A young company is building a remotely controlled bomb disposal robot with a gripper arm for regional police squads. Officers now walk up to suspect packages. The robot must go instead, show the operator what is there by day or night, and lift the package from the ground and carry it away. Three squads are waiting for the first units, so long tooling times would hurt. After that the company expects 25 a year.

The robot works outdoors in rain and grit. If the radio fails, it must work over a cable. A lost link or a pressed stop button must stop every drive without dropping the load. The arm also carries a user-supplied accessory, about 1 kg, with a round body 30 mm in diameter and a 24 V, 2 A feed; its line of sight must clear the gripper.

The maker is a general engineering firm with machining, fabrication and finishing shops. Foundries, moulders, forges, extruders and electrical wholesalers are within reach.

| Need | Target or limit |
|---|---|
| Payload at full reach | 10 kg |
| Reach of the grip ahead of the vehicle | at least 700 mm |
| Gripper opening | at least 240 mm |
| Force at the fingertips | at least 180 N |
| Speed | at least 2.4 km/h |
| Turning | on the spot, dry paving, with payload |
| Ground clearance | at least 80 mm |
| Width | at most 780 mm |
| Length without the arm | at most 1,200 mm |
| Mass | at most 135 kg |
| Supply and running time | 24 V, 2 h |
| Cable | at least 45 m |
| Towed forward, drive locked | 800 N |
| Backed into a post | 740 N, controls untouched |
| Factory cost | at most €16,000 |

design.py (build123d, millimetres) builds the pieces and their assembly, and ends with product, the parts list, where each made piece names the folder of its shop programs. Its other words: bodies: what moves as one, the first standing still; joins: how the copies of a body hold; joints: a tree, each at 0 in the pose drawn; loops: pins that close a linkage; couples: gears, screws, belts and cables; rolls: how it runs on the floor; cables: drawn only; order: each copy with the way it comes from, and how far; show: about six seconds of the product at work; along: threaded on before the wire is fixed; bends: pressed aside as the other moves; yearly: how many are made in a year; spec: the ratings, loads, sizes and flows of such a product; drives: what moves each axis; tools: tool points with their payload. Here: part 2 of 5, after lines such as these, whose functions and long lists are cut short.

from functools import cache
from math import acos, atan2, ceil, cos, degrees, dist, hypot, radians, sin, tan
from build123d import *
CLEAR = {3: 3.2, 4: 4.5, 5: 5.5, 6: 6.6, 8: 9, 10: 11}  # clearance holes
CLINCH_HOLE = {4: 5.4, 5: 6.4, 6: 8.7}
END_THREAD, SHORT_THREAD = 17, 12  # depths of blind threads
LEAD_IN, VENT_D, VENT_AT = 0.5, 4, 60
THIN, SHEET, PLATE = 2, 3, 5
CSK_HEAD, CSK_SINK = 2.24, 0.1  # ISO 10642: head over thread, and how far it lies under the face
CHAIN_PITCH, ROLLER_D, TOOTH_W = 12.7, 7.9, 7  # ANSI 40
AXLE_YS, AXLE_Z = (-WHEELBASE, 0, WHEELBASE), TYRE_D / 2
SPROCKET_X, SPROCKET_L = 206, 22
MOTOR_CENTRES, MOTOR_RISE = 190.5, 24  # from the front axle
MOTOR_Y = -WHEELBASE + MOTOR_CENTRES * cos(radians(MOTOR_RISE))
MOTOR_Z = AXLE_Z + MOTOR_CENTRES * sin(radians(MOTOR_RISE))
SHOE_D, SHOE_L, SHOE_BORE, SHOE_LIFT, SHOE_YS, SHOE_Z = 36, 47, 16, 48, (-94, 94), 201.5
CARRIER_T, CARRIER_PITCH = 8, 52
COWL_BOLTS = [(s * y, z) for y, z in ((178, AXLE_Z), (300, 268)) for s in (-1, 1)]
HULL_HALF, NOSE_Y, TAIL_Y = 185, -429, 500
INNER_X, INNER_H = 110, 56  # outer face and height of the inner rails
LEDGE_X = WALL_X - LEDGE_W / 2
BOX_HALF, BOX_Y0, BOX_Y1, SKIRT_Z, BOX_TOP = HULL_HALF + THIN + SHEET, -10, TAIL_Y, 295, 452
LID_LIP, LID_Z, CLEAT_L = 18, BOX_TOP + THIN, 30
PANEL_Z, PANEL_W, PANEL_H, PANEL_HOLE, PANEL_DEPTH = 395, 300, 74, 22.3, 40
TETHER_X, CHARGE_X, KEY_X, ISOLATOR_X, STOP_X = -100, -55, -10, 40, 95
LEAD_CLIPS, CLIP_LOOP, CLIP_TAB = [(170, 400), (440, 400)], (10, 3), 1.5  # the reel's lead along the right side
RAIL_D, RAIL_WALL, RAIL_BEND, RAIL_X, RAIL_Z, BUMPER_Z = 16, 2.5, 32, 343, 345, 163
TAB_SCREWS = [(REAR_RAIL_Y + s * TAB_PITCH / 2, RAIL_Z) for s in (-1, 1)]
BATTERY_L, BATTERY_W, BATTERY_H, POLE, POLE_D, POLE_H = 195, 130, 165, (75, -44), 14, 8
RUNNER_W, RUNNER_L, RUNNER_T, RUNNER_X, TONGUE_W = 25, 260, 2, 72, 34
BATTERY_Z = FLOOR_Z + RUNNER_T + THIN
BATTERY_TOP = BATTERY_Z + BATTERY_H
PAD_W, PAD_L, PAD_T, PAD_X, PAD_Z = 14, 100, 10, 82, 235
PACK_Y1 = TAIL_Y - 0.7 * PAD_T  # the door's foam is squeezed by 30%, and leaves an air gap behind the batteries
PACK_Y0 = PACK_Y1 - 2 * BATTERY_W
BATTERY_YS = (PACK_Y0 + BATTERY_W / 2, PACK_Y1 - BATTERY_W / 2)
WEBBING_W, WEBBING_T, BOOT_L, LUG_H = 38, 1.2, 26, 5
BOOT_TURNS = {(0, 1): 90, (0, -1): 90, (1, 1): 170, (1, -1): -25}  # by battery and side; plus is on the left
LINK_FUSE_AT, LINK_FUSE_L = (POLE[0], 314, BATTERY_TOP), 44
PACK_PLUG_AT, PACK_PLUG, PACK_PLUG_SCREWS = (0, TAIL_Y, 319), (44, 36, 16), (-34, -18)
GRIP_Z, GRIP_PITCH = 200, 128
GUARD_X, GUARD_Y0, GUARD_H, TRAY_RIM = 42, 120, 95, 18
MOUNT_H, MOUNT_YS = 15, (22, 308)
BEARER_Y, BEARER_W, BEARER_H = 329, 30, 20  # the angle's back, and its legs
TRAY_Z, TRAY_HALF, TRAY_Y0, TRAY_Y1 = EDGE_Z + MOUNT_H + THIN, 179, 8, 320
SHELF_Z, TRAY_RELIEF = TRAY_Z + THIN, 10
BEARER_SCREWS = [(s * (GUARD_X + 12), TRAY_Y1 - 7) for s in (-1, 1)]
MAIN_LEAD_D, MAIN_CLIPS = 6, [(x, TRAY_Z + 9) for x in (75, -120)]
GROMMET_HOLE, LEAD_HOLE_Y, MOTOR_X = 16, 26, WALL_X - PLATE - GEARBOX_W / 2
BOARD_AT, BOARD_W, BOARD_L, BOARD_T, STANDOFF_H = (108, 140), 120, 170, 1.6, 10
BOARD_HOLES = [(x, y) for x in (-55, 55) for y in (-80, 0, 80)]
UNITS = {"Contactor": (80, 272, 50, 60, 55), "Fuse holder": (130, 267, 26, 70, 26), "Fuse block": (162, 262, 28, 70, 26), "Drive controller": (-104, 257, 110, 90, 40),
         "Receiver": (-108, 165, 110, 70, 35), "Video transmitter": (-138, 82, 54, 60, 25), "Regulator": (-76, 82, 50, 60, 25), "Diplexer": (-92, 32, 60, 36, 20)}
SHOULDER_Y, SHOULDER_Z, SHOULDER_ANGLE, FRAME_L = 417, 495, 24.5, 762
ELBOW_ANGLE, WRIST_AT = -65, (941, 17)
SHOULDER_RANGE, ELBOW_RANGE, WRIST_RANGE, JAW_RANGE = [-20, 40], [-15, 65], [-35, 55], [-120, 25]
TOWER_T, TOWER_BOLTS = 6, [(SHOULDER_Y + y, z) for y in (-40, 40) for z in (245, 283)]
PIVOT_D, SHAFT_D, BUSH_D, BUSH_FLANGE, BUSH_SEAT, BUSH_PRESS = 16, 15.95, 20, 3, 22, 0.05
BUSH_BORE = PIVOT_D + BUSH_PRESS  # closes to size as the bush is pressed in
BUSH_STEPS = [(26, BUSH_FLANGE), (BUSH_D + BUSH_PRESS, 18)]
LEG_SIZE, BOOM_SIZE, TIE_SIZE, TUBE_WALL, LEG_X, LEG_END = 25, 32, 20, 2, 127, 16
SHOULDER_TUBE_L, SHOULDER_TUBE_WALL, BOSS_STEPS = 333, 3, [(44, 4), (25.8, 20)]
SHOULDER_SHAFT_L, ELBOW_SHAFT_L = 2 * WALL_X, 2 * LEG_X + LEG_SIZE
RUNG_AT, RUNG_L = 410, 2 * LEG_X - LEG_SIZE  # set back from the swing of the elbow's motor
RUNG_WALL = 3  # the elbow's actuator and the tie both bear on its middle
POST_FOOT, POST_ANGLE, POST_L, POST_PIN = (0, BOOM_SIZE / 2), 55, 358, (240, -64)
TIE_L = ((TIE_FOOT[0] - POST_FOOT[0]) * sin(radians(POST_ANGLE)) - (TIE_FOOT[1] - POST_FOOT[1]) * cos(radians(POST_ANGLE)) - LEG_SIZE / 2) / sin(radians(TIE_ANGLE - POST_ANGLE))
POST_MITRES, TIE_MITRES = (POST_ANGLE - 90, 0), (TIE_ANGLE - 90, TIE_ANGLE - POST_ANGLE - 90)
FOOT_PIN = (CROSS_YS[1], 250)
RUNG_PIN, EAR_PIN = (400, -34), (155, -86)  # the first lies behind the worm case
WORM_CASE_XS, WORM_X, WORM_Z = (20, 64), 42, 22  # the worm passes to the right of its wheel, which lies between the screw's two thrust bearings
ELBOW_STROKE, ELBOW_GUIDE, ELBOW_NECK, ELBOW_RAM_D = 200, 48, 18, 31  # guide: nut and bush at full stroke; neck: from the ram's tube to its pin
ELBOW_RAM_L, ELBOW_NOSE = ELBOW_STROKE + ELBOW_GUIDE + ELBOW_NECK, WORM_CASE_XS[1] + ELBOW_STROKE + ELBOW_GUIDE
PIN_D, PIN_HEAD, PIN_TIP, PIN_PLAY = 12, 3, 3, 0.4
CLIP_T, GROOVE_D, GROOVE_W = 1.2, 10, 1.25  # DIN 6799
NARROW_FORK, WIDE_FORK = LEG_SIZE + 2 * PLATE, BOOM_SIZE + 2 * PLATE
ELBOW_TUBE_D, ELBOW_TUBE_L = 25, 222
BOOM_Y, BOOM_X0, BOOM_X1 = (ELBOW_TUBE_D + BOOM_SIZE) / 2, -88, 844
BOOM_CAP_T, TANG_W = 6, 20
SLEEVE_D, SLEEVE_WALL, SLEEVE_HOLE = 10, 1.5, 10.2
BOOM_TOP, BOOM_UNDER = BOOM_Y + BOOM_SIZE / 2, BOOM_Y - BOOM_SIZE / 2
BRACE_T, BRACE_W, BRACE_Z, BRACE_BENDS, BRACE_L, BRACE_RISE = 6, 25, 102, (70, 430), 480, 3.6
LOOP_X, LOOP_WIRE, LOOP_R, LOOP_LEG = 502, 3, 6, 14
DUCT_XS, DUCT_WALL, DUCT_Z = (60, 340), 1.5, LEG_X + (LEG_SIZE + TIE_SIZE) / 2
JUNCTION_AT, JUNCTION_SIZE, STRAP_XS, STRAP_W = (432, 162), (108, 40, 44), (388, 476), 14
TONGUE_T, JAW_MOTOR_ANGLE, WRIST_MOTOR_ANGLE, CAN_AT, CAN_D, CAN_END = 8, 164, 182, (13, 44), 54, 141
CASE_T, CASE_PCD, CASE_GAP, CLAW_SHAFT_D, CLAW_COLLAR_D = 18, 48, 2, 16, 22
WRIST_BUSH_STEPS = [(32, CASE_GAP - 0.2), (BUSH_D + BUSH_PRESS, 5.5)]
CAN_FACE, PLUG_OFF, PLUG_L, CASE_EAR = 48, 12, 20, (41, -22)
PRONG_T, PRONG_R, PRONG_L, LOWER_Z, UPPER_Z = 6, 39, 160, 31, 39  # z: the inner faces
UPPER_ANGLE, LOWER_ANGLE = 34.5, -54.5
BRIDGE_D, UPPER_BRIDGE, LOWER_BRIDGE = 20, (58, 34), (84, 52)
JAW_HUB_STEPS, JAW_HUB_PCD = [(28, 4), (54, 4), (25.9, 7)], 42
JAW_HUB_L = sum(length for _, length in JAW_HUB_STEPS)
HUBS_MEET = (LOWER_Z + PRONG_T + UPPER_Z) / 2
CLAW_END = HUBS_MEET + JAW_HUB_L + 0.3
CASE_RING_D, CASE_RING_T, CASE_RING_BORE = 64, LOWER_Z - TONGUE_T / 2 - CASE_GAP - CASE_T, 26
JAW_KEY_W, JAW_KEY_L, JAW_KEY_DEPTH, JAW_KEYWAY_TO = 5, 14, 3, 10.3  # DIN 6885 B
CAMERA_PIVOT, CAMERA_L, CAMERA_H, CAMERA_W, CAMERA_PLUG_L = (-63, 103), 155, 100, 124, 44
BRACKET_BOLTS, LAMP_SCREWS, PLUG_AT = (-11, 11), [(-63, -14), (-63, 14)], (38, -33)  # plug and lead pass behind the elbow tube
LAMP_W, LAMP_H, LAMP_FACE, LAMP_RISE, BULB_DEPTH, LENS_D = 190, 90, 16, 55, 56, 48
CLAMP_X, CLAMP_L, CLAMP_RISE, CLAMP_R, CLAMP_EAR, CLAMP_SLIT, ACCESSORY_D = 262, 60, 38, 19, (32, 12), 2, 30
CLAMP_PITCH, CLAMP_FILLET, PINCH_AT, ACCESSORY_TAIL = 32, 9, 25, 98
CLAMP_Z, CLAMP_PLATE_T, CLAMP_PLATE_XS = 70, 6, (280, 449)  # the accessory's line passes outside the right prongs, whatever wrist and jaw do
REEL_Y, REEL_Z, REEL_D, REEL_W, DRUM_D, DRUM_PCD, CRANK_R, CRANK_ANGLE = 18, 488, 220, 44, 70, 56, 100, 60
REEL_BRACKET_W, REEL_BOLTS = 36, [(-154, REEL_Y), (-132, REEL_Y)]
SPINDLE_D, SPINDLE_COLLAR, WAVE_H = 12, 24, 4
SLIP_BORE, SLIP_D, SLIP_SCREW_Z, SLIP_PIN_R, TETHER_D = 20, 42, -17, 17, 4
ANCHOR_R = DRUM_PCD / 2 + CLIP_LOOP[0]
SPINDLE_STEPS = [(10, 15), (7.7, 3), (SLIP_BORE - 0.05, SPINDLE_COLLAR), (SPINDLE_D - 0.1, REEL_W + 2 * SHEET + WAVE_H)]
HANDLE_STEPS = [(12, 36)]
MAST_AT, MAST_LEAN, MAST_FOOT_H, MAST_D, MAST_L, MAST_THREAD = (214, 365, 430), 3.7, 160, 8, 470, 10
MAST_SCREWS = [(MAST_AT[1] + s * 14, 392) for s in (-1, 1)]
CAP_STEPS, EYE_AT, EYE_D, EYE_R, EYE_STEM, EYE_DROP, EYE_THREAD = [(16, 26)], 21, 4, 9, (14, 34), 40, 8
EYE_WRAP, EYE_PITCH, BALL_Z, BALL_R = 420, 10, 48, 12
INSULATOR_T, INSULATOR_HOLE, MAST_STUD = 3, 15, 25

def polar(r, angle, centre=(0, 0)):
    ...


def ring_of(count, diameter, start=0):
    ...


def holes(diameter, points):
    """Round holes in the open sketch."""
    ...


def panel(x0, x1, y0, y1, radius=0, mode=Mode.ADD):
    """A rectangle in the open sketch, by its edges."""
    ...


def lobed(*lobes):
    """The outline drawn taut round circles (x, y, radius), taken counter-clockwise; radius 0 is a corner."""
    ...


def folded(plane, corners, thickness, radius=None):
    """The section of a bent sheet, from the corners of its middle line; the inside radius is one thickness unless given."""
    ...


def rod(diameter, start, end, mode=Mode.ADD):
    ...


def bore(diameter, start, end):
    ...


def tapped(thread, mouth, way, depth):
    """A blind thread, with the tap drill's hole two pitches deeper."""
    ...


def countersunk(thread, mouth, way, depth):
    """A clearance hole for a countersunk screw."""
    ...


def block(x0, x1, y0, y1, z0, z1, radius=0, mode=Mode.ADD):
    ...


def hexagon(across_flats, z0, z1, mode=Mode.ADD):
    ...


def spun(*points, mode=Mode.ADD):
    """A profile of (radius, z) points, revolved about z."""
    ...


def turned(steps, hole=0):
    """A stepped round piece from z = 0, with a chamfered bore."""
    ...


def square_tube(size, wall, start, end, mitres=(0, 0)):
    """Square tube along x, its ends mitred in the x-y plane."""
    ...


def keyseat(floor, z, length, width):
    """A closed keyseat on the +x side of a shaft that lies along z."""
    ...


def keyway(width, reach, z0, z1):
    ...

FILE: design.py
def make_battery_runner():
    with BuildPart() as runner:
        block(-RUNNER_W / 2, RUNNER_W / 2, -RUNNER_L, 0, 0, RUNNER_T)
    return runner.part


def make_battery_strap():
    """Round both batteries and the drawer, with its buckle on top."""
    with BuildPart() as strap:
        with BuildSketch(Plane.YZ):
            panel(PACK_Y0 - WEBBING_T, PACK_Y1 + WEBBING_T, BATTERY_Z - THIN - WEBBING_T, BATTERY_TOP + WEBBING_T, WEBBING_T)
            panel(PACK_Y0, PACK_Y1, BATTERY_Z - THIN, BATTERY_TOP, mode=Mode.SUBTRACT)
        extrude(amount=WEBBING_W / 2, both=True)
        block(-WEBBING_W / 2 - 4, WEBBING_W / 2 + 4, PACK_Y0 + 40, PACK_Y0 + 85, BATTERY_TOP, BATTERY_TOP + 12, 3)
    return strap.part


def make_pole_boot():
    """Covers a pole and its ring lug; the lead leaves along +x."""
    with BuildPart() as boot:
        spun((0, 0), (11, 0), (11, POLE_H + 2), (9, POLE_H + 4), (0, POLE_H + 4))
        rod(9.6, (0, 0, LUG_H), (BOOT_L, 0, LUG_H))
        bore(POLE_D - 0.4, (0, 0, 0), (0, 0, POLE_H + 1))
        bore(6, (0, 0, LUG_H), (BOOT_L, 0, LUG_H))
    return boot.part


def make_link_fuse():
    with BuildPart() as holder:
        block(-11, 11, -LINK_FUSE_L / 2, LINK_FUSE_L / 2, 0, 10, 3)
        block(-9, 9, 4 - LINK_FUSE_L / 2, LINK_FUSE_L / 2 - 4, 10, 16, 2)
    return holder.part


def make_battery_plug():
    """The drawer's half of the connector; it lies against the door at y = 0, its mouth toward +x."""
    length, width, height = PACK_PLUG
    with BuildPart() as plug:
        block(-length, 0, -width, 0, -height / 2, height / 2, 2)
        block(-12, 0, 3 - width, -3, 2 - height / 2, height / 2 - 2, mode=Mode.SUBTRACT)
        for x in PACK_PLUG_SCREWS:
            bore(4, (x, 0, 0), (x, -9, 0))
    return plug.part


def make_battery_socket():
    length, width, height = PACK_PLUG
    nose = height / 2 - 1.96  # over its contact springs
    with BuildPart() as socket:
        block(0, length, 1 - width, -1, -height / 2, height / 2, 2)
        block(-11, 0, 3 - width, -3, -nose, nose)
    return socket.part


def make_drawer_handle():
    half = GRIP_PITCH / 2
    with BuildPart() as handle:
        with BuildLine(Plane.XZ):
            FilletPolyline((-half, 0), (-half, 34), (half, 34), (half, 0), radius=12)
        with BuildSketch():
            with Locations((-half, 0)):
                Circle(5)
        sweep()
        for s in (-1, 1):
            bore(5, (s * half, 0, 0), (s * half, 0, SHORT_THREAD))
    return handle.part


def make_battery_pad():
    with BuildPart() as pad:
        with BuildSketch():
            RectangleRounded(PAD_W, PAD_L, 2)
        extrude(amount=PAD_T)
    return pad.part


def make_tie_rod(diameter, length, thread):
    """Round bar along z, centred, tapped at both ends."""
    with BuildPart() as bar:
        Cylinder(diameter / 2, length)
        chamfer(bar.edges().filter_by(GeomType.CIRCLE), LEAD_IN)
        for s in (-1, 1):
            tapped(thread, (0, 0, s * length / 2), (0, 0, -s), END_THREAD)
    return bar.part


def unit_screws(name):
    return [(0, s * (UNITS[name][3] / 2 - 8)) for s in (-1, 1)]


# The bearer's own x and y run the other way, from its back
BEARER_HOLES = ([((s * LEDGE_X, BEARER_Y - MOUNT_YS[1], 0), (0, 0, 1), CLEAR[6]) for s in (-1, 1)] + [((-x, BEARER_Y - y, 0), (0, 0, 1), CLINCH_HOLE[4]) for x, y in BEARER_SCREWS]
                + [((-x, 0, z - TRAY_Z + THIN), (0, 1, 0), CLINCH_HOLE[5]) for x, z in MAIN_CLIPS])


def make_electronics_tray():
    """Its front edge is turned up; with the splash guards and the bearer it makes a frame round the slot."""
    rim_y, flat_y = TRAY_Y0 + THIN / 2, TRAY_Y0 + 2.5 * THIN
    with BuildPart() as tray:
        extrude(folded(Plane.YZ, [(rim_y, THIN + TRAY_RIM), (rim_y, THIN / 2), (TRAY_Y1 + THIN, THIN / 2)], THIN), TRAY_HALF + THIN, both=True)
        with BuildSketch():
            panel(-TRAY_HALF, TRAY_HALF, flat_y, TRAY_Y1, 8)
            panel(TRAY_RELIEF - TRAY_HALF, TRAY_HALF - TRAY_RELIEF, 0, flat_y)
            panel(-GUARD_X, GUARD_X, 46, TRAY_Y1 + 20, 12, Mode.SUBTRACT)  # way for the shoulder actuator
            with Locations(*[(s * TRAY_HALF, TAB_SCREWS[1][0]) for s in (-1, 1)]):  # room to sway past the rail's screws
                RectangleRounded(2 * TRAY_RELIEF, 2 * TRAY_RELIEF, 4, mode=Mode.SUBTRACT)
            holes(CLEAR[6], [(s * LEDGE_X, y) for s in (-1, 1) for y in MOUNT_YS])
            holes(GROMMET_HOLE, [(s * MOTOR_X, LEAD_HOLE_Y) for s in (-1, 1)])
            holes(4.2, [(BOARD_AT[0] + x, BOARD_AT[1] + y) for x, y in BOARD_HOLES])
            holes(CLEAR[4], BEARER_SCREWS + [(x, y + along) for name, (x, y, *_) in UNITS.items() for _, along in unit_screws(name)])
        extrude(amount=2 * TRAY_RIM, both=True, mode=Mode.INTERSECT)
    return tray.part


def make_tray_bearer():
    """An angle across the two rear mounts, which stays when the tray is lifted out; it carries both wings and anchors the battery leads."""
    with BuildPart() as bearer:
        with BuildSketch(Plane.YZ):
            panel(0, BEARER_W, 0, THIN)
            panel(0, THIN, 0, BEARER_H)
        extrude(amount=TRAY_HALF, both=True)
        for mouth, along, d in BEARER_HOLES:
            bore(d, mouth, Vector(mouth) + Vector(along) * THIN)
    return bearer.part


def make_splash_guard():
    """A rib on each side of the tray's slot, from rim to bearer: what drips past the shoulder actuator falls between the two to the hull's drains."""
    front, low, high = TRAY_Y0 + THIN, SHELF_Z + TRAY_RIM, SHELF_Z + GUARD_H
    with BuildPart() as guard:
        with BuildSketch() as flat:
            Polygon((front, SHELF_Z + SHEET), (front + SHEET, SHELF_Z), (TRAY_Y1, SHELF_Z), (TRAY_Y1, high), (GUARD_Y0, high), (GUARD_Y0, low), (front, low), align=None)
            fillet([v for v in flat.vertices() if v.X > front + SHEET and v.Y > SHELF_Z + SHEET], 8)
        extrude(amount=THIN)
    return guard.part


def make_relay_board():
    with BuildPart() as board:
        with BuildSketch():
            Rectangle(BOARD_W, BOARD_L)
            holes(CLEAR[3], BOARD_HOLES)
        extrude(amount=BOARD_T)
    return board.part


def make_unit(name):
    """A bought module: its case, cooling fins or coil can, and a row of keyed sockets or terminals at each end."""
    _, _, width, length, height = UNITS[name]
    with BuildPart() as unit:
        block(-width / 2, width / 2, -length / 2, length / 2, 0, height - 8, 3)
        with Locations((0, 0, height - 4)):
            with GridLocations(0, length - 16, 1, 2):
                Box(width - 10, 12, 8)
            if name == "Contactor":
                Cylinder(14, 8)
            elif name != "Diplexer":
                with GridLocations(8, 0, int(width / 8), 1):
                    Box(2, length - 36, 8)
        for x, y in unit_screws(name):
            bore(4, (x, y, 0), (x, y, 10))
    return unit.part


def make_rubber_mount():
    with BuildPart() as mount:
        rod(18, (0, 0, 0), (0, 0, MOUNT_H))
        rod(6, (0, 0, -10), (0, 0, MOUNT_H + 12))
    return mount.part


def make_grommet():
    r = GROMMET_HOLE / 2
    with BuildPart() as grommet:
        spun((5.5, -2), (r + 1.5, -2), (r + 1.5, 0), (r, 0), (r, THIN), (r + 1.5, THIN), (r + 1.5, THIN + 2), (5.5, THIN + 2))
    return grommet.part


def make_panel_part(*head, grip=None):
    """A switch or socket for a 22 mm hole: its head's profile, a threaded barrel and the contacts behind it."""
    with BuildPart() as part:
        spun((0, -PANEL_DEPTH), (10, -PANEL_DEPTH), (10, -14), (11, -14), (11, 0), *head)
        if grip:
            block(-grip[0] / 2, grip[0] / 2, -grip[1] / 2, grip[1] / 2, head[-1][1], head[-1][1] + grip[2], 0.9)
    return part.part


def make_tether_plug():
    """Angled, with a threaded coupling ring; its lead leaves along +x."""
    with BuildPart() as plug:
        spun((0, -10), (11, -10), (11, 0), (14, 0), (14, 6), (10, 6), (10, 17), (7, 20), (0, 20))
        rod(11, (0, 0, 12), (32, 0, 12))
    return plug.part


def make_video_socket():
    with BuildPart() as socket:
        spun((0, -16), (6, -16), (6, 0), (11, 0), (11, 3), (4.8, 3), (4.8, 15), (3.5, 15), (3.5, 6), (0, 6))
    return socket.part


# ---------------------------------------------------------------- arm frame
def make_shoulder_tower():
    (y0, z0), (y1, z1) = TOWER_BOLTS[0], TOWER_BOLTS[-1]
    with BuildPart() as tower:
        with BuildSketch():
            add(lobed((y0, z0, 14), (y1, z0, 14), (y1, z1, 14), (SHOULDER_Y, SHOULDER_Z, 22), (y0, z1, 14)))
            holes(CLEAR[8], TOWER_BOLTS)
            holes(PIVOT_D, [(SHOULDER_Y, SHOULDER_Z)])
            add(lobed((SHOULDER_Y, 300, 20), (SHOULDER_Y, 410, 13)), mode=Mode.SUBTRACT)
        extrude(amount=TOWER_T)
    return tower.part


def make_shoulder_tube():
    with BuildPart() as tube:
        square_tube(BOOM_SIZE, SHOULDER_TUBE_WALL, -SHOULDER_TUBE_L / 2, SHOULDER_TUBE_L / 2)
    return tube.part


def make_shoulder_boss():
    with BuildPart() as boss:
        turned(BOSS_STEPS, BUSH_D)
    return boss.part


def make_pivot_bush():
    with BuildPart() as bush:
        turned(BUSH_STEPS, BUSH_BORE)
    return bush.part


def make_shoulder_shaft():
    return make_tie_rod(SHAFT_D, SHOULDER_SHAFT_L, 8)


def make_elbow_shaft():
    return make_tie_rod(SHAFT_D, ELBOW_SHAFT_L, 8)


def make_frame_leg():
    with BuildPart() as leg:
        square_tube(LEG_SIZE, TUBE_WALL, BOOM_SIZE / 2, FRAME_L + LEG_END)
        bore(PIVOT_D, (FRAME_L, 0, -LEG_SIZE), (FRAME_L, 0, LEG_SIZE))
    return leg.part


def make_frame_rung():
    with BuildPart() as rung:
        square_tube(LEG_SIZE, RUNG_WALL, -RUNG_L / 2, RUNG_L / 2)
        bore(VENT_D, (VENT_AT, 0, 0), (VENT_AT, 0, LEG_SIZE))  # vent
    return rung.part


def make_king_post():
    with BuildPart() as post:
        square_tube(LEG_SIZE, TUBE_WALL, 0, POST_L, POST_MITRES)
    return post.part


def make_frame_tie():
    with BuildPart() as tie:
        square_tube(TIE_SIZE, TUBE_WALL, 0, TIE_L, TIE_MITRES)
        bore(VENT_D, (VENT_AT, 0, 0), (VENT_AT, 0, TIE_SIZE))  # vent
    return tie.part


def make_cable_duct():
    with BuildPart() as duct:
        square_tube(TIE_SIZE, DUCT_WALL, *DUCT_XS)
    return duct.part


def make_post_lug():
    x = POST_PIN[0]
    with BuildPart() as lug:
        with BuildSketch():
            add(lobed((x + 70, 4, 3), (x - 6, 4, 3), (*POST_PIN, 15)))
            holes(PIN_D, [POST_PIN])
        extrude(amount=PLATE)
    return lug.part


def make_rung_lug():
    half = LEG_SIZE / 2
    with BuildPart() as lug:
        with BuildSketch():
            add(lobed((RUNG_AT + half - 3, -half, 0), (RUNG_AT - half, half - 3, 0), (RUNG_AT - half - 12, half - 6, 3), (*RUNG_PIN, 15)))
            panel(RUNG_AT - half, RUNG_AT + half, -half, half, mode=Mode.SUBTRACT)
            holes(PIN_D, [RUNG_PIN])
        extrude(amount=PLATE)
    return lug.part


def pin_steps(fork):
    return [(18, PIN_HEAD), (PIN_D - 0.06, fork + PIN_PLAY + GROOVE_W + PIN_TIP)]


def make_clevis_pin(fork):
    with BuildPart() as pin:
        turned(pin_steps(fork))
        start = PIN_HEAD + fork + PIN_PLAY
        spun((GROOVE_D / 2, start), (PIN_D, start), (PIN_D, start + GROOVE_W), (GROOVE_D / 2, start + GROOVE_W), mode=Mode.SUBTRACT)
    return pin.part


def make_short_pin():
    return make_clevis_pin(NARROW_FORK)


def make_long_pin():
    return make_clevis_pin(WIDE_FORK)


def actuator_tang():
    """An actuator's rear eye, at the origin; the screw lies along +x."""
    with BuildSketch(mode=Mode.PRIVATE) as tang:
        add(lobed((0, 0, 12), (24, -12, 0), (24, 12, 0)))
        holes(PIN_D, [(0, 0)])
    extrude(tang.sketch, LEG_SIZE / 2 - 0.5, both=True)


def make_shoulder_actuator():
    with BuildPart() as case:
        actuator_tang()
        with BuildSketch(Plane.YZ.offset(24)):  # gear case and motor
            add(lobed((0, 0, 27), (-60, 0, 33)))
        extrude(amount=38)
        rod(62, (62, -60, 0), (170, -60, 0))
        rod(40, (62, 0, 0), (380, 0, 0))
        bore(26.1, (70, 0, 0), (380, 0, 0))
    return case.part


def make_elbow_actuator():
    """330 to 530 between its pins, of which the elbow uses 332 to 520; the ram stays ahead of the worm case."""
    def upright(diameter, y0, y1, z=WORM_Z):
        rod(diameter, (WORM_X, y0, z), (WORM_X, y1, z))

    (back, front), side, top = WORM_CASE_XS, -27, 206
    with BuildPart() as case:
        actuator_tang()
        block(back, front, -21, 24, side, WORM_Z + 20, 8)  # worm case
        rod(38, (WORM_X, 0, side), (WORM_X, 0, side - 2))  # cover of the limit switches, and its screws' heads
        for y in (-14, 14):
            rod(6, (WORM_X, y, side), (WORM_X, y, side - 4))
        upright(24, -23, 0)  # cap of the worm's bearing
        rod(40, (WORM_X, 0, 0), (front, 0, 0))
        rod(48, (front, 0, 0), (98, 0, 0))
        rod(50, (98, 0, 0), (106, 0, 0))
        rod(46, (106, 0, 0), (282, 0, 0))
        rod(42, (282, 0, 0), (288, 0, 0))  # end ring
        rod(36, (288, 0, 0), (ELBOW_NOSE, 0, 0))  # guide bush with the wiper
        upright(36, 0, 46)
        with Locations(Plane((WORM_X, 55, WORM_Z), z_dir=(0, 1, 0))):  # end shield
            Cone(18, 31, 18)
        upright(62, 64, 112)
        upright(60, 112, top)
        fillet(case.edges().sort_by(Axis.Y)[-1], 5)
        upright(20, top, top + 5)
        for s in (-1, 1):  # heads of the motor's tie bolts
            upright(7, top, top + 3, z=WORM_Z + s * 20)
        bore(ELBOW_RAM_D + 0.1, (front, 0, 0), (ELBOW_NOSE, 0, 0))
    return case.part


def make_ram(diameter, length, eye_width, neck=26):
    """An actuator's push tube, from its eye back along -x."""
    with BuildPart() as ram:
        rod(diameter, (-length, 0, 0), (-neck, 0, 0))
        bore(diameter - 7, (-length, 0, 0), (-neck - 14, 0, 0))  # room for the lead screw
        rod(20, (-neck, 0, 0), (0, 0, 0))
        Cylinder(12, eye_width)
        Cylinder(PIN_D / 2, eye_width, mode=Mode.SUBTRACT)
    return ram.part


def make_junction_strap():
    """Passes under the junction box and the right leg, and turns up on the leg's inner face."""
    under, inner = -(LEG_SIZE + SHEET) / 2, LEG_X - (LEG_SIZE + SHEET) / 2
    with BuildPart() as strap:
        extrude(folded(Plane.YZ, [(8, inner), (under, inner), (under, JUNCTION_AT[1] + JUNCTION_SIZE[2] / 2 - 4)], SHEET), STRAP_W / 2, both=True)
        bore(CLEAR[5], (0, under - SHEET, JUNCTION_AT[1]), (0, under + SHEET, JUNCTION_AT[1]))
    return strap.part


def make_junction_box():
    length, height, width = JUNCTION_SIZE
    with BuildPart() as box:
        block(-length / 2, length / 2, -width / 2, width / 2, 0, height - 6, 4)
        block(-length / 2 - 1, length / 2 + 1, -width / 2 - 1, width / 2 + 1, height - 6, height, 5)
        for s in (-1, 1):
            rod(15, (s * 38, 0, height), (s * 38, 0, height + 18))  # glands
        for x in STRAP_XS:
            bore(5, (x - JUNCTION_AT[0], 0, 0), (x - JUNCTION_AT[0], 0, 12))
    return box.part


# ---------------------------------------------------------------- forearm
BOOM_BOLT_XS = [CAMERA_PIVOT[0] + x for x in BRACKET_BOLTS] + list(CLAMP_PLATE_XS)


def make_boom():
    with BuildPart() as boom:
        square_tube(BOOM_SIZE, TUBE_WALL, BOOM_X0, BOOM_X1)
        for x in BOOM_BOLT_XS:
            bore(SLEEVE_HOLE, (x, -BOOM_SIZE, 0), (x, BOOM_SIZE, 0))
    return boom.part


def make_boom_sleeve():
    """Keeps a through bolt from crushing the boom."""
    with BuildPart() as sleeve:
        Cylinder(SLEEVE_D / 2, BOOM_SIZE)
        Hole(SLEEVE_D / 2 - SLEEVE_WALL)
    return sleeve.part


def make_elbow_tube():
    with BuildPart() as tube:
        Cylinder(ELBOW_TUBE_D / 2, ELBOW_TUBE_L)
        Cylinder(ELBOW_TUBE_D / 2 - SHEET, ELBOW_TUBE_L, mode=Mode.SUBTRACT)
        for s in (-1, 1):  # seats of the bushes
            bore(BUSH_D, (0, 0, s * ELBOW_TUBE_L / 2), (0, 0, s * (ELBOW_TUBE_L / 2 - BUSH_SEAT)))
    return tube.part


def make_boom_saddle():
    with BuildPart() as saddle:
        with BuildSketch():
            add(lobed((28, BOOM_Y + 4, 3), (-28, BOOM_Y + 4, 3), (0, 0, 19)))
            holes(ELBOW_TUBE_D + 0.2, [(0, 0)])
        extrude(amount=PLATE)
    return saddle.part


def make_boom_ear():
    with BuildPart() as ear:
        with BuildSketch():
            add(lobed((215, BOOM_Y, 3), (120, BOOM_Y, 3), (*EAR_PIN, 15), (204, -28, 12)))
            holes(PIN_D, [EAR_PIN])
        extrude(amount=PLATE)
    return ear.part


def make_boom_brace():
    near = (BOOM_SIZE + BRACE_T) / 2
    with BuildPart() as brace:
        extrude(folded(Plane.XZ, [(-25, BRACE_Z), (BRACE_BENDS[0], BRACE_Z), (BRACE_BENDS[1], near), (BRACE_L, near)], BRACE_T, 8), 25, both=True)
        with BuildSketch():
            panel(0, BRACE_L, -BRACE_W / 2, BRACE_W / 2)
            Circle(19)
            holes(ELBOW_TUBE_D + 0.2, [(0, 0)])
        extrude(amount=2 * BRACE_Z, mode=Mode.INTERSECT)
    return brace.part


def make_boom_loop():
    with BuildPart() as loop:
        with BuildLine():
            leg = Line((0, -LOOP_R), (LOOP_LEG, -LOOP_R))
            bow = JernArc(leg @ 1, leg % 1, LOOP_R, 180)
            Line(bow @ 1, (0, LOOP_R))
        with BuildSketch(Plane.YZ):
            with Locations((-LOOP_R, 0)):
                Circle(LOOP_WIRE / 2)
        sweep()
    return loop.part


def make_boom_cap():
    """Closes the boom and takes the tongue's fillet welds on both faces."""
    with BuildPart() as cap:
        with BuildSketch():
            RectangleRounded(BOOM_SIZE, BOOM_SIZE, TUBE_WALL + 1)
            Rectangle(TANG_W + 0.3, TONGUE_T + 0.4, mode=Mode.SUBTRACT)
        extrude(amount=BOOM_CAP_T)
    return cap.part


def make_claw_tongue():
    mouth, y, tang = BOOM_X1 + BOOM_CAP_T - WRIST_AT[0], BOOM_Y - WRIST_AT[1], TANG_W / 2
    with BuildPart() as tongue:
        with BuildSketch():
            add(lobed((0, 0, 36), (mouth, y + BOOM_SIZE / 2, 0), (mouth, y - BOOM_SIZE / 2, 0)))
            panel(mouth - BOOM_CAP_T - 4, mouth, y - tang, y + tang)
            holes(BUSH_D, [(0, 0)])
            with Locations(Rot(0, 0, UPPER_ANGLE + WRIST_RANGE[1] + JAW_RANGE[1]) * Pos(*UPPER_BRIDGE)):  # room for the open jaw, wrist raised
                Circle(BRIDGE_D / 2 + 3, mode=Mode.SUBTRACT)
        extrude(amount=TONGUE_T)
        for x, y in TONGUE_SCREWS:
            countersunk(6, (x, y, 0), (0, 0, 1), TONGUE_T)
    return tongue.part


def make_tube_plug(size, wall, hole=0):
    inner = size / 2 - wall + 0.04  # over its ribs
    with BuildPart() as plug:
        block(-size / 2, size / 2, -size / 2, size / 2, 0, 3, wall + 1)
        block(-inner, inner, -inner, inner, -7, 0, 1)
        if hole:
            bore(hole, (0, 0, -7), (0, 0, 3))
    return plug.part


def make_cable_tie(size):
    """Round a square tube and the cables that lie on its +y face."""
    corner = size / 2 - 3
    with BuildPart() as tie:
        with BuildSketch():
            for grow, mode in ((1.2, Mode.ADD), (0, Mode.SUBTRACT)):
                lobes = [(corner, -corner, 3), (corner, corner, 3), (6, size / 2 + 4, 4), (-6, size / 2 + 4, 4), (-corner, corner, 3), (-corner, -corner, 3)]
                add(lobed(*[(x, y, r + grow) for x, y, r in lobes]), mode=mode)
        extrude(amount=2.4, both=True)
    return tie.part


# ---------------------------------------------------------------- claw
CAN_SCREWS = [polar(CAN_D / 2, angle, CAN_AT) for angle in (45, 95, 145)]
# The gearmotors' four holes: on their cases, on the tongue, and on a lower prong
CASE_SCREWS, TONGUE_SCREWS, RING_SCREWS = (ring_of(4, CASE_PCD, 45 + turn) for turn in (0, WRIST_MOTOR_ANGLE, LOWER_ANGLE - JAW_MOTOR_ANGLE))


def make_claw_motor(hand):
    """Worm and spur gearmotor; hand 1 lies on the right (+z) and centres in the tongue, hand -1 centres in the left lower prong."""
    def z(*places):
        return sorted(hand * p for p in places)

    face, (y, can_z) = TONGUE_T / 2, CAN_AT
    with BuildPart() as motor:
        with BuildSketch(Plane.XY.offset(z(face, face + CASE_T)[0])):  # spur stage
            add(lobed((0, 0, 36), (46, y + 4, 35)))
            with Locations(CASE_EAR):
                Circle(6.5)
            holes(5, [CASE_EAR])
        extrude(amount=CASE_T)
        if hand > 0:
            rod(BUSH_D - 0.05, (0, 0, face - 2), (0, 0, face))
            bore(CLAW_COLLAR_D + 0.1, (0, 0, face + CASE_GAP), (0, 0, face + CASE_T))
        else:
            rod(CASE_RING_BORE - 0.1, (0, 0, -face - CASE_T), (0, 0, -face - CASE_T - 12))
            bore(CLAW_COLLAR_D + 0.1, (0, 0, 0), (0, 0, -HUBS_MEET))
        block(CAN_FACE + 1, 60, y - 19, y + 19, *z(face + CASE_T, can_z))
        rod(CAN_D + 1, (CAN_FACE, y, hand * can_z), (62, y, hand * can_z))  # worm head
        rod(CAN_D, (62, y, hand * can_z), (CAN_END, y, hand * can_z))
        fillet(motor.edges().sort_by(Axis.X)[-1], 6)
        bore(12, (CAN_END, y + PLUG_OFF, hand * can_z), (CAN_END - 10, y + PLUG_OFF, hand * can_z))  # socket
        for angle in (95, 130):  # heads of the magnets' screws
            (y0, z0), (y1, z1) = (polar(CAN_D / 2 + rise, angle, CAN_AT) for rise in (-1, 1.5))
            rod(5, (95, y0, hand * z0), (95, y1, hand * z1))
        for by, bz in CAN_SCREWS:
            rod(12, (CAN_FACE, by, hand * bz), (CAN_FACE + 14, by, hand * bz))
            bore(5, (CAN_FACE, by, hand * bz), (CAN_FACE + SHORT_THREAD, by, hand * bz))
        for bx, by in CASE_SCREWS:
            bore(6, (bx, by, 0), (bx, by, hand * (face + CASE_T)))
    return motor.part


def make_claw_plug():
    with BuildPart() as plug:
        spun((0, -8), (6, -8), (6, 0), (8, 0), (8, 12), (6, 14), (5, PLUG_L), (0, PLUG_L))
    return plug.part


def make_claw_shaft(key_at, tail=0):
    """A gearmotor's output; the jaw's has a tail, which runs in the tongue's bush."""
    start, shoulder = TONGUE_T / 2 + CASE_GAP, key_at - JAW_HUB_L / 2
    with BuildPart() as shaft:
        rod(CLAW_SHAFT_D - 0.04, (0, 0, start - tail), (0, 0, CLAW_END))
        chamfer(shaft.edges().filter_by(GeomType.CIRCLE), LEAD_IN)
        rod(CLAW_COLLAR_D, (0, 0, start), (0, 0, shoulder))
        keyseat(CLAW_SHAFT_D / 2 - JAW_KEY_DEPTH, key_at, JAW_KEY_L + JAW_KEY_W, JAW_KEY_W)
        bore(6, (0, 0, CLAW_END), (0, 0, CLAW_END - 16))
    return shaft.part


def make_wrist_bush():
    with BuildPart() as bush:
        turned(WRIST_BUSH_STEPS, BUSH_BORE)
    return bush.part


def make_case_ring():
    """Between the jaw's gearmotor and the left lower prong, which carries it."""
    with BuildPart() as ring:
        turned([(CASE_RING_D, CASE_RING_T)], CASE_RING_BORE)
        for x, y in CASE_SCREWS:
            bore(CLEAR[6], (x, y, 0), (x, y, CASE_RING_T))
    return ring.part

def make_prong(bridge, case_screws=()):
    """A hooked plate; its tip lies on +x and its back toward +y."""
    with BuildPart() as prong:
        with BuildSketch():
            with BuildLine():
                Polyline((76, 31), (30, 0), (0, 0), (18, 27), (92, 76))
                ThreePointArc((92, 76), (134, 51), (PRONG_L + 1, 1.5))
                Line((PRONG_L + 1, 1.5), (PRONG_L - 1, 0))
                ThreePointArc((PRONG_L - 1, 0), (133, 25), (108, 38))
                ThreePointArc((108, 38), (91, 38), (76, 31))
            make_face()
            Circle(PRONG_R)
            holes(JAW_HUB_STEPS[2][0] + 0.2, [(0, 0)])
            holes(4, ring_of(4, JAW_HUB_PCD, 45))
            holes(CLEAR[6], [bridge])
        extrude(amount=PRONG_T)
        for x, y in case_screws:
            countersunk(6, (x, y, PRONG_T), (0, 0, -1), PRONG_T)
    return prong.part


def make_upper_prong():
    return make_prong(UPPER_BRIDGE)


def make_lower_prong():
    """Drilled for both sides: the right one takes a hub, the left one the jaw's gearmotor."""
    return make_prong(LOWER_BRIDGE, RING_SCREWS)


def make_upper_bridge():
    return make_tie_rod(BRIDGE_D, 2 * UPPER_Z, 6)


def make_lower_bridge():
    return make_tie_rod(BRIDGE_D, 2 * LOWER_Z, 6)


def make_jaw_hub(keyed):
    with BuildPart() as hub:
        turned(JAW_HUB_STEPS, CLAW_SHAFT_D)
        for x, y in ring_of(4, JAW_HUB_PCD, 45):
            bore(CLEAR[4], (x, y, 0), (x, y, JAW_HUB_L))
        if keyed:
            keyway(JAW_KEY_W, JAW_KEYWAY_TO, 0, JAW_HUB_L)
    return hub.part


def make_keyed_hub():
    return make_jaw_hub(keyed=True)


def make_running_hub():
    return make_jaw_hub(keyed=False)


# ---------------------------------------------------------------- camera, lamp and accessory
def make_camera_bracket():
    """A fork about the camera's tilt axis, which is z."""
    z, foot = (CAMERA_W + SHEET) / 2, BOOM_TOP - CAMERA_PIVOT[1]
    with BuildPart() as bracket:
        extrude(folded(Plane.YZ, [(20, -z), (foot + SHEET / 2, -z), (foot + SHEET / 2, z), (20, z)], SHEET), 21, both=True)
        with BuildSketch():
            add(lobed((-21, foot, 0), (21, foot, 0), (21, foot + 20, 0), (0, 0, 13), (-21, foot + 20, 0)))
            holes(CLEAR[6], [(0, 0)])
        extrude(amount=CAMERA_W, both=True, mode=Mode.INTERSECT)
        for x in BRACKET_BOLTS:
            bore(CLEAR[6], (x, foot, 0), (x, foot + SHEET, 0))
    return bracket.part


def make_camera():
    front, top, side = CAMERA_L / 2, CAMERA_H / 2, CAMERA_W / 2
    with BuildPart() as camera:
        Box(CAMERA_L, CAMERA_H, CAMERA_W)
        fillet(camera.edges().filter_by(Axis.X), 4)
        with BuildSketch(Plane.YZ.offset(front)):  # hood
            RectangleRounded(CAMERA_H - 6, CAMERA_W - 6, 2)
        extrude(amount=-4, mode=Mode.SUBTRACT)
        rod(56, (front - 4, 0, 0), (front + 2, 0, 0))
        bore(LENS_D, (front - 4, 0, 0), (front + 2, 0, 0))
        rod(16, (-55, -20, -side), (-55, -20, -side - 10))  # lamp socket
        for s in (-1, 1):
            bore(6, (0, 0, s * side), (0, 0, s * (side - 12)))
        for x, z in LAMP_SCREWS:
            bore(5, (x, top, z), (x, top - 10, z))
        bore(12, (PLUG_AT[0], -top, PLUG_AT[1]), (PLUG_AT[0], 10 - top, PLUG_AT[1]))
    return camera.part


def make_camera_plug():
    with BuildPart() as plug:
        spun((0, -8), (6, -8), (6, 0), (9.5, 0), (9.5, 16), (8, 18), (7.5, 34), (4.5, CAMERA_PLUG_L), (0, CAMERA_PLUG_L))
    return plug.part


def make_lamp():
    """Bezel, bowl, stem and foot; the foot stands on y = 0 and the lamp shines along +x."""
    def across(x):
        return Plane((x, LAMP_RISE, 0), x_dir=(0, 1, 0), z_dir=(1, 0, 0))

    with BuildPart() as lamp:
        for back, height, width, radius in ((18, LAMP_H - 4, LAMP_W - 4, 12), (40, LAMP_H - 14, LAMP_W - 44, 16), (62, 40, 70, 14)):
            with BuildSketch(across(LAMP_FACE - back)):
                RectangleRounded(height, width, radius)
        loft()
        with BuildSketch(across(LAMP_FACE)):
            RectangleRounded(LAMP_H, LAMP_W, 14)
        extrude(amount=-18)
        with BuildSketch(across(LAMP_FACE)):
            RectangleRounded(LAMP_H - 8, LAMP_W - 8, 10)
        extrude(amount=-5, mode=Mode.SUBTRACT)
        rod(22, (-16, 0, 0), (-16, 24, 0))
        for back, height, width, radius in ((5, LAMP_H - 12, LAMP_W - 12, 9), (38, LAMP_H - 20, LAMP_W - 50, 14), (BULB_DEPTH, 36, 64, 12)):  # reflector
            with BuildSketch(across(LAMP_FACE - back)):
                RectangleRounded(height, width, radius)
        loft(ruled=True, mode=Mode.SUBTRACT)
        block(-72, 0, 0, SHEET, -22, 22)
        for x, z in LAMP_SCREWS:
            bore(CLEAR[5], (x, 0, z), (x, SHEET, z))
    return lamp.part


def make_lamp_bulb():
    with BuildPart() as bulb:
        spun((0, 0), (11, 0), (11, 2), (6, 2), (6, 12), (5, 12), (5, 28), (2, 32), (0, 32))
    return bulb.part


def make_lamp_bead():
    with BuildPart() as bead:
        with BuildSketch():
            RectangleRounded(LAMP_H - 4, LAMP_W - 4, 12)
            RectangleRounded(LAMP_H - 8, LAMP_W - 8, 10, mode=Mode.SUBTRACT)
        extrude(amount=1.5)
    return bead.part


def make_lamp_glass():
    with BuildPart() as glass:
        with BuildSketch():
            RectangleRounded(LAMP_H - 8, LAMP_W - 8, 10)
        extrude(amount=6)
        with Locations((0, 0, 6)), GridLocations(0, 10, 1, 17):  # flutes
            Box(LAMP_H - 22, 2, 1.2, mode=Mode.SUBTRACT)
    return glass.part


def make_clamp_plate():
    """Lies on the boom, x along it, and reaches out to its right (-y) under the clamp."""
    half, back, front = BOOM_SIZE / 2 - 4, CLAMP_PLATE_XS[0] - 14, CLAMP_PLATE_XS[1] + 10
    heel, toe = CLAMP_X - CLAMP_L / 2 + 2, CLAMP_X + CLAMP_L / 2
    with BuildPart() as plate:
        with BuildSketch():
            add(lobed((back, half, 4), (heel, half - CLAMP_Z, 4), (heel, -half - CLAMP_Z, 4), (toe, -half - CLAMP_Z, 4), (front, -half, 4), (front, half, 4)))
            holes(CLEAR[6], [(x, 0) for x in CLAMP_PLATE_XS] + [(CLAMP_X + s * CLAMP_PITCH / 2, -CLAMP_Z) for s in (-1, 1)])
        extrude(amount=CLAMP_PLATE_T)
    return plate.part


def clamp_outline():
    reach, half = CLAMP_EAR
    with BuildSketch(mode=Mode.PRIVATE) as outline:
        Circle(CLAMP_R)
        panel(-BOOM_SIZE / 2, BOOM_SIZE / 2, -CLAMP_RISE, 0)
        panel(0, reach, -half, half)
        fillet([v for v in outline.vertices() if hypot(v.X, v.Y) < CLAMP_R + 2 and abs(v.Y) > 1], CLAMP_FILLET)
        holes(ACCESSORY_D, [(0, 0)])
    return outline.sketch


def make_accessory_clamp():
    """A slit collar on a pedestal; the bore lies along z, the foot toward -y and the ears toward +x."""
    with BuildPart() as clamp:
        extrude(clamp_outline(), CLAMP_L / 2, both=True)
        block(0, CLAMP_EAR[0], -CLAMP_SLIT / 2, CLAMP_SLIT / 2, -CLAMP_L, CLAMP_L, mode=Mode.SUBTRACT)
        for z in (-CLAMP_PITCH / 2, CLAMP_PITCH / 2):
            bore(CLEAR[5], (PINCH_AT, 0, z), (PINCH_AT, CLAMP_R, z))
            bore(5, (PINCH_AT, 0, z), (PINCH_AT, -CLAMP_RISE, z))
            tapped(6, (0, -CLAMP_RISE, z), (0, 1, 0), END_THREAD)
    return clamp.part


def make_accessory():
    """The outer envelope of the bought accessory, along z from the middle of its clamp."""
    r = ACCESSORY_D / 2
    with BuildPart() as envelope:
        spun((0, -ACCESSORY_TAIL), (r - 4, -ACCESSORY_TAIL), (r, 4 - ACCESSORY_TAIL), (r, 64), (12, 70), (12, 199), (14.5, 201), (14.5, 227), (11, 233), (0, 233))
        block(-6, 6, -18, 0, 62, 120, 3)
        block(-24, 0, -3, 5, 43, 60)
        rod(14, (-26, 2, 36), (-26, 2, 103))  # sight
    return envelope.part


# ---------------------------------------------------------------- reel and mast
def make_reel_bracket():
    """An angle; its origin is on the spindle, at the outer face."""
    foot = LID_Z - REEL_Z
    with BuildPart() as bracket:
        extrude(folded(Plane.XZ, [(PLATE / 2, 13), (PLATE / 2, foot + PLATE / 2), (70, foot + PLATE / 2)], PLATE), REEL_BRACKET_W / 2, both=True)
        bore(10.2, (0, 0, 0), (PLATE, 0, 0))
        for x, _ in REEL_BOLTS:
            bore(CLEAR[6], (x + BOX_HALF, 0, foot), (x + BOX_HALF, 0, foot + PLATE))
    return bracket.part


def make_reel_spindle():
    with BuildPart() as spindle:
        turned(SPINDLE_STEPS)
        tapped(6, (0, 0, sum(length for _, length in SPINDLE_STEPS)), (0, 0, -1), END_THREAD)
    return spindle.part


def make_reel_disc():
    with BuildPart() as disc:
        with BuildSketch():
            Circle(REEL_D / 2)
            holes(SPINDLE_D + 1, [(0, 0)])
            holes(CLEAR[5], ring_of(4, DRUM_PCD, 45) + ring_of(4, 2 * CRANK_R))
            holes(4.2, [(SLIP_PIN_R, 0)])  # drives the slip ring
            with Locations((0, ANCHOR_R)):  # way out for the tether's inner end
                SlotOverall(22, TETHER_D + 2, mode=Mode.SUBTRACT)
        extrude(amount=SHEET)
    return disc.part


def make_reel_drum():  # acetal, its own bearing
    with BuildPart() as drum:
        turned([(DRUM_D, REEL_W)], SPINDLE_D)
        for x, y in ring_of(4, DRUM_PCD, 45):
            bore(CLEAR[5], (x, y, 0), (x, y, REEL_W))
    return drum.part


def make_slip_ring_stator():
    """On the spindle between bracket and reel; z = 0 is the reel's inner face."""
    with BuildPart() as stator:
        rod(SLIP_D, (0, 0, SLIP_SCREW_Z - 4), (0, 0, SLIP_SCREW_Z + 4))
        rod(27, (0, 0, SLIP_SCREW_Z), (0, 0, -1))
        bore(SLIP_BORE, (0, 0, -SPINDLE_COLLAR), (0, 0, 0))
        bore(4, (0, 0, SLIP_SCREW_Z), (SLIP_D, 0, SLIP_SCREW_Z))
    return stator.part


def make_slip_ring_rotor():
    with BuildPart() as rotor:
        rod(SLIP_D, (0, 0, SLIP_SCREW_Z + 4.1), (0, 0, 0))
        bore(27.1, (0, 0, SLIP_SCREW_Z), (0, 0, 0))
        rod(4, (SLIP_PIN_R, 0, 0), (SLIP_PIN_R, 0, SHEET - 0.2))
    return rotor.part


def make_reel_handle():
    with BuildPart() as handle:
        turned(HANDLE_STEPS)
        tapped(5, (0, 0, 0), (0, 0, 1), SHORT_THREAD)
    return handle.part


def make_mast_bracket():
    """An angle on the box's side; its origin is under the mast's foot, which stands on an insulator."""
    wall, shelf = BOX_HALF - MAST_AT[0], -INSULATOR_T - SHEET / 2
    with BuildPart() as bracket:
        extrude(folded(Plane.XZ, [(wall + SHEET / 2, -48), (wall + SHEET / 2, shelf), (18, shelf)], SHEET), 23, both=True)
        bore(INSULATOR_HOLE, (0, 0, shelf - SHEET), (0, 0, 0))
        for y, z in MAST_SCREWS:
            bore(CLEAR[5], (wall, y - MAST_AT[1], z - MAST_AT[2]), (wall + SHEET, y - MAST_AT[1], z - MAST_AT[2]))
    return bracket.part


def make_mast_insulator():
    neck = INSULATOR_HOLE / 2 - 0.2
    with BuildPart() as washer:
        spun((5.1, -1.4), (neck, -1.4), (neck, 0), (16, 0), (16, INSULATOR_T), (5.1, INSULATOR_T))
    return washer.part


def make_mast_foot():
    with BuildPart() as foot:
        spun((0, -MAST_STUD), (5, -MAST_STUD), (5, 0), (16, 0), (16, 5), (11, 8), (11, BALL_Z - 16), (7, BALL_Z - 14), (7, BALL_Z), (0, BALL_Z))
        with Locations((0, 0, BALL_Z)):
            Sphere(BALL_R)
    return foot.part


def make_mast_spring():
    """A close-wound barrel spring between two ferrules; its origin is the middle of the foot's ball."""
    top = MAST_FOOT_H - BALL_Z
    coils = [(11 + 7 * sin(radians(180 * k / 32)) + k % 2, 24 + 2.25 * k) for k in range(33)]
    with BuildPart() as spring:
        spun((0, -8), (12, -8), (15, -4), (15, 6), (11, 12), *coils, (13, 97), (13, top - 2), (11, top), (0, top))
        rod(10, (0, 0, 0), (20, 0, 0))  # locking bolt
        Sphere(BALL_R, mode=Mode.SUBTRACT)
        bore(MAST_D, (0, 0, top), (0, 0, top - SHORT_THREAD))
    return spring.part


def make_mast():
    with BuildPart() as mast:
        rod(MAST_D, (0, 0, 0), (0, 0, MAST_L))
    return mast.part


def make_mast_cap():
    r = CAP_STEPS[0][0] / 2
    with BuildPart() as cap:
        turned(CAP_STEPS)
        tapped(MAST_D, (0, 0, 0), (0, 0, 1), SHORT_THREAD)
        bore(EYE_D, (-r, 0, EYE_AT), (r, 0, EYE_AT))
    return cap.part


def make_tether_eye():
    """A pigtail: the tether is wound in between its turns."""
    with BuildPart() as eye:
        with BuildLine():
            stem = Line((0, 0), (EYE_STEM[0], 0))
            knee = JernArc(stem @ 1, stem % 1, EYE_R, -EYE_DROP)
            neck = PolarLine(knee @ 1, EYE_STEM[1] - EYE_D / 2, -EYE_DROP)
            inward = (neck % 1).cross(Vector(0, 0, 1))
            mandrel = Plane(neck @ 1 + (neck % 1) * EYE_D / 2 + inward * EYE_R, x_dir=-inward, z_dir=(0, 0, -1))
            coil = mandrel * Edge.make_helix(EYE_PITCH, EYE_PITCH * EYE_WRAP / 360, EYE_R).trim(0.03, 1)
            Spline(neck @ 1, coil @ 0, tangents=(neck % 1, coil % 0))
            add(coil)
        with BuildSketch(Plane.YZ):
            Circle(EYE_D / 2)
        sweep()
    return eye.part


# ---------------------------------------------------------------- standard parts
FLATS = {5: 8, 6: 10, 8: 13, 10: 16, 12: 18, 16: 24, 22: 27}


@cache
def make_cap_screw(d, length):
    with BuildPart() as screw:
        rod(d, (0, 0, -length), (0, 0, 0))
        rod({4: 7, 5: 8.5, 6: 10, 8: 13}[d], (0, 0, 0), (0, 0, d))
        hexagon(0.8 * d, 0.45 * d, d, Mode.SUBTRACT)
    return screw.part


@cache
def make_button_screw(d, length):
    r, h = {3: 5.7, 4: 7.6, 5: 9.5, 6: 10.5, 8: 14}[d] / 2, 0.55 * d
    with BuildPart() as screw:
        spun((0, -length), (d / 2, -length), (d / 2, 0), (r, 0), (r, 0.15 * h), (0.9 * r, 0.4 * h), (0.45 * r, h), (0, h))
        hexagon(0.6 * d, 0.3 * h, h, Mode.SUBTRACT)
    return screw.part


@cache
def make_countersunk_screw(d, length):
    r = CSK_HEAD * d / 2
    with BuildPart() as screw:
        spun((0, -length), (d / 2, -length), (d / 2, d / 2 - r), (r, 0), (0, 0))
        hexagon(0.65 * d, -0.4 * d, 0, Mode.SUBTRACT)
    return screw.part


def make_set_screw(d, length):
    with BuildPart() as screw:
        rod(d, (0, 0, -length), (0, 0, 0))
        hexagon(d / 2, -d / 2, 0, Mode.SUBTRACT)
    return screw.part


@cache
def make_hex_bolt(d, length):
    with BuildPart() as bolt:
        rod(d, (0, 0, -length), (0, 0, 0))
        hexagon(FLATS[d], 0, {6: 4, 8: 5.3}[d])
    return bolt.part


@cache
def make_nut(d, height, collar=0):
    with BuildPart() as nut:
        hexagon(FLATS[d], 0, height)
        if collar:
            rod(0.9 * FLATS[d], (0, 0, height), (0, 0, height + collar))
        bore(d, (0, 0, 0), (0, 0, height + collar))
    return nut.part


def make_lock_nut(d):
    return make_nut(d, {5: 4.7, 6: 5.2, 8: 6.8, 10: 8.4, 12: 10.8}[d], 0.3 * d)


@cache
def make_ring(inside, outside, height):
    with BuildPart() as ring:
        spun((inside / 2, 0), (outside / 2, 0), (outside / 2, height), (inside / 2, height))
    return ring.part


@cache
def make_clinch_nut(d):
    (body, height), shank = {4: (7.9, 2), 5: (8.7, 2), 6: (11, 4)}[d], CLINCH_HOLE[d] / 2
    with BuildPart() as nut:
        spun((d / 2, -0.9), (shank, -0.9), (shank, 0), (body / 2, 0), (body / 2, height), (d / 2, height))
    return nut.part


@cache
def make_key(width, length):
    with BuildPart() as key:
        with BuildSketch(Plane.YZ):
            SlotOverall(length, width, rotation=90)
        extrude(amount=width)
    return key.part


def make_square_key(width, length):
    with BuildPart() as key:
        block(0, width, -width / 2, width / 2, -length / 2, length / 2)
    return key.part


def make_flange_nut():
    with BuildPart() as nut:
        spun((0, 0), (8.9, 0), (8.9, 1.2), (6, 2.6), (6, 9.4), (0, 9.4))
        hexagon(FLATS[8], 0, 7.6)
        bore(8, (0, 0, 0), (0, 0, 9.4))
    return nut.part


def make_rail_plug():
    inner = RAIL_D / 2 - RAIL_WALL + 0.04  # over its ribs
    with BuildPart() as plug:
        spun((0, -9), (inner, -9), (inner, 0), (RAIL_D / 2, 0), (RAIL_D / 2, 2), (RAIL_D / 2 - 1, 3), (0, 3))
    return plug.part


def make_slotted_shim():
    with BuildPart() as shim:
        with BuildSketch():
            panel(-9, 9, -20, 8, 2)
            panel(-2.75, 2.75, -2.75, 20, 2.7, Mode.SUBTRACT)
        extrude(amount=THIN)
    return shim.part


def make_p_clip(lead=TETHER_D):
    """Its screw stands at the origin, and the cable runs along y."""
    with BuildPart() as clip:
        with BuildSketch(Plane.XZ):
            panel(-5, CLIP_LOOP[0], 0, CLIP_TAB)
            with Locations((CLIP_LOOP[0], lead / 2 + 1)):
                Circle(lead / 2 + 1)
                Circle(lead / 2, mode=Mode.SUBTRACT)
        extrude(amount=5, both=True)
        bore(5.2, (0, 0, 0), (0, 0, CLIP_TAB))
    return clip.part


def make_e_clip():
    with BuildPart() as clip:
        with BuildSketch():
            Circle(10)
            holes(GROOVE_D, [(0, 0)])
            panel(0, 10, -4.3, 4.3, mode=Mode.SUBTRACT)
        extrude(amount=CLIP_T)
    return clip.part


def make_gland():
    with BuildPart() as gland:
        spun((0, -8), (8, -8), (8, 5.5), (10.6, 5.5), (10.6, 19), (7.6, 25), (0, 25))
        hexagon(19, 0, 3.5)
        bore(10, (0, 0, -8), (0, 0, 25))
    return gland.part


# ---------------------------------------------------------------- places
LEFT, RIGHT, AHEAD, BACK, UP, DOWN = (1, 0, 0), (-1, 0, 0), (0, -1, 0), (0, 1, 0), (0, 0, 1), (0, 0, -1)
SIDES = (1, -1)  # left, then right


def at(origin, z=UP, x=None):
    return Location(Plane(origin, x_dir=x, z_dir=z))


def lengthwise(x):
    """For a plate drawn as seen from the side, its thickness running from x toward +x."""
    return at((x, 0, 0), LEFT, BACK)


def both_sides(inner, thickness):
    return [lengthwise(inner), lengthwise(-inner - thickness)]


def crosswise(y):
    """For a plate drawn as seen from the front, its thickness running forward from y."""
    return at((0, y, 0), AHEAD, LEFT)


def astride(link, gap, thickness):
    """Two plates on a link, left then right, with this gap between them."""
    return [link * Pos(0, 0, -gap / 2 - thickness), link * Pos(0, 0, gap / 2)]


def outward(link, z):
    """The two ends of a pivot, left then right, each facing out."""
    return [link * at((0, 0, -s * z), (0, 0, -s), (1, 0, 0)) for s in SIDES]


def spot(link, x, y, z=0):
    return (link * Pos(x, y, z)).position


def way(link, x, y, z=0):
    return spot(link, x, y, z) - link.position


WHEELS = [at((0, y, AXLE_Z), (s, 0, 0), UP) for s in SIDES for y in AXLE_YS]
BEARINGS, BOSSES = [w * at((0, 0, INNER_X), UP, (0, 1, 0)) for w in WHEELS], [w * Pos(0, 0, HULL_HALF) for w in WHEELS]
# What stands in the three places on each axle: the inner row takes the motor's and the rear chain, the next the front chain
SPROCKET_ROWS, SPACER_ROWS = [(0, 1), (0, 1), (0,)] * 2, [(2,), (2,), (1, 2)] * 2
MOTOR_SHAFTS = [at((s * MOTOR_X, MOTOR_Y, MOTOR_Z), (s, 0, 0), (0, *polar(1, MOTOR_RISE + 180))) for s in SIDES]
PINION_END = SPROCKET_X + TOOTH_W - MOTOR_X
CHAIN_X = SPROCKET_X + TOOTH_W / 2
SHOES = [at((s * (HULL_HALF + CARRIER_T), y, SHOE_Z), (s, 0, 0), (0, s, 0)) for s in SIDES for y in SHOE_YS]
CARRIER_SEATS = [shoe * Pos(s * CARRIER_PITCH / 2, 0) for shoe in SHOES for s in SIDES]
COWL_SEATS = [at((s * HULL_HALF, y, z), (s, 0, 0)) for s in SIDES for y, z in COWL_BOLTS]
TOWER_SEATS = [at((s * HULL_HALF, y, z), (s, 0, 0)) for s in SIDES for y, z in TOWER_BOLTS]
BOOTS = {(k, s): Pos(s * POLE[0], BATTERY_YS[k] + POLE[1], BATTERY_TOP) * Rot(0, 0, turn) for (k, s), turn in BOOT_TURNS.items()}
MOUNTS = [(s * LEDGE_X, y) for s in SIDES for y in MOUNT_YS]
PANEL_Y, DOOR_Y = BOX_Y1 + THIN, TAIL_Y + SHEET
TETHER_PLUG = at((TETHER_X, PANEL_Y + 16, PANEL_Z), BACK, RIGHT)
BEARER_CLIPS = [at((x, BEARER_Y, z), BACK, UP) for x, z in MAIN_CLIPS]
SIDE_CLIPS = [at((-BOX_HALF, y, z), RIGHT, UP) for y, z in LEAD_CLIPS]

FRAME = at((0, SHOULDER_Y, SHOULDER_Z), RIGHT, AHEAD) * Rot(0, 0, SHOULDER_ANGLE)
KING_POST = FRAME * Pos(*POST_FOOT) * Rot(0, 0, POST_ANGLE)
FOREARM = FRAME * Pos(FRAME_L, 0) * Rot(0, 0, ELBOW_ANGLE)
CLAW = FOREARM * Pos(*WRIST_AT)
JAW_CASE, WRIST_CASE = CLAW * Pos(0, 0, -CASE_GAP) * Rot(0, 0, JAW_MOTOR_ANGLE), CLAW * Rot(0, 0, WRIST_MOTOR_ANGLE)
UPPER_JAW, LOWER_JAW = CLAW * Rot(0, 0, UPPER_ANGLE), CLAW * Rot(0, 0, LOWER_ANGLE)
LEFT_SHAFT, RIGHT_SHAFT = UPPER_JAW * Rot(180, 0, 0), LOWER_JAW
LEFT_KEY, RIGHT_KEY = HUBS_MEET + JAW_HUB_L / 2, HUBS_MEET - JAW_HUB_L / 2
LOWER_HUB = LOWER_JAW * Pos(0, 0, HUBS_MEET - JAW_HUB_L)
UPPER_HUBS = [end * Rot(180, 0, 0) for end in outward(UPPER_JAW, HUBS_MEET + JAW_HUB_L)]
UPPER_SPAN, LOWER_SPAN = UPPER_JAW * Pos(*UPPER_BRIDGE), LOWER_JAW * Pos(LOWER_BRIDGE[0], -LOWER_BRIDGE[1])

PINS = [Vector(0, *FOOT_PIN), spot(KING_POST, *POST_PIN), spot(FRAME, *RUNG_PIN), spot(FOREARM, *EAR_PIN)]
FORKS = [NARROW_FORK] * 3 + [WIDE_FORK]
SHOULDER_PUSH, ELBOW_PUSH = (PINS[1] - PINS[0]).normalized(), (PINS[3] - PINS[2]).normalized()
SHOULDER_CASE, ELBOW_CASE = at(PINS[0], RIGHT, SHOULDER_PUSH), at(PINS[2], RIGHT, ELBOW_PUSH)
SHOULDER_RAM_LEAN = degrees(atan2(SHOULDER_PUSH.Y, SHOULDER_PUSH.Z))
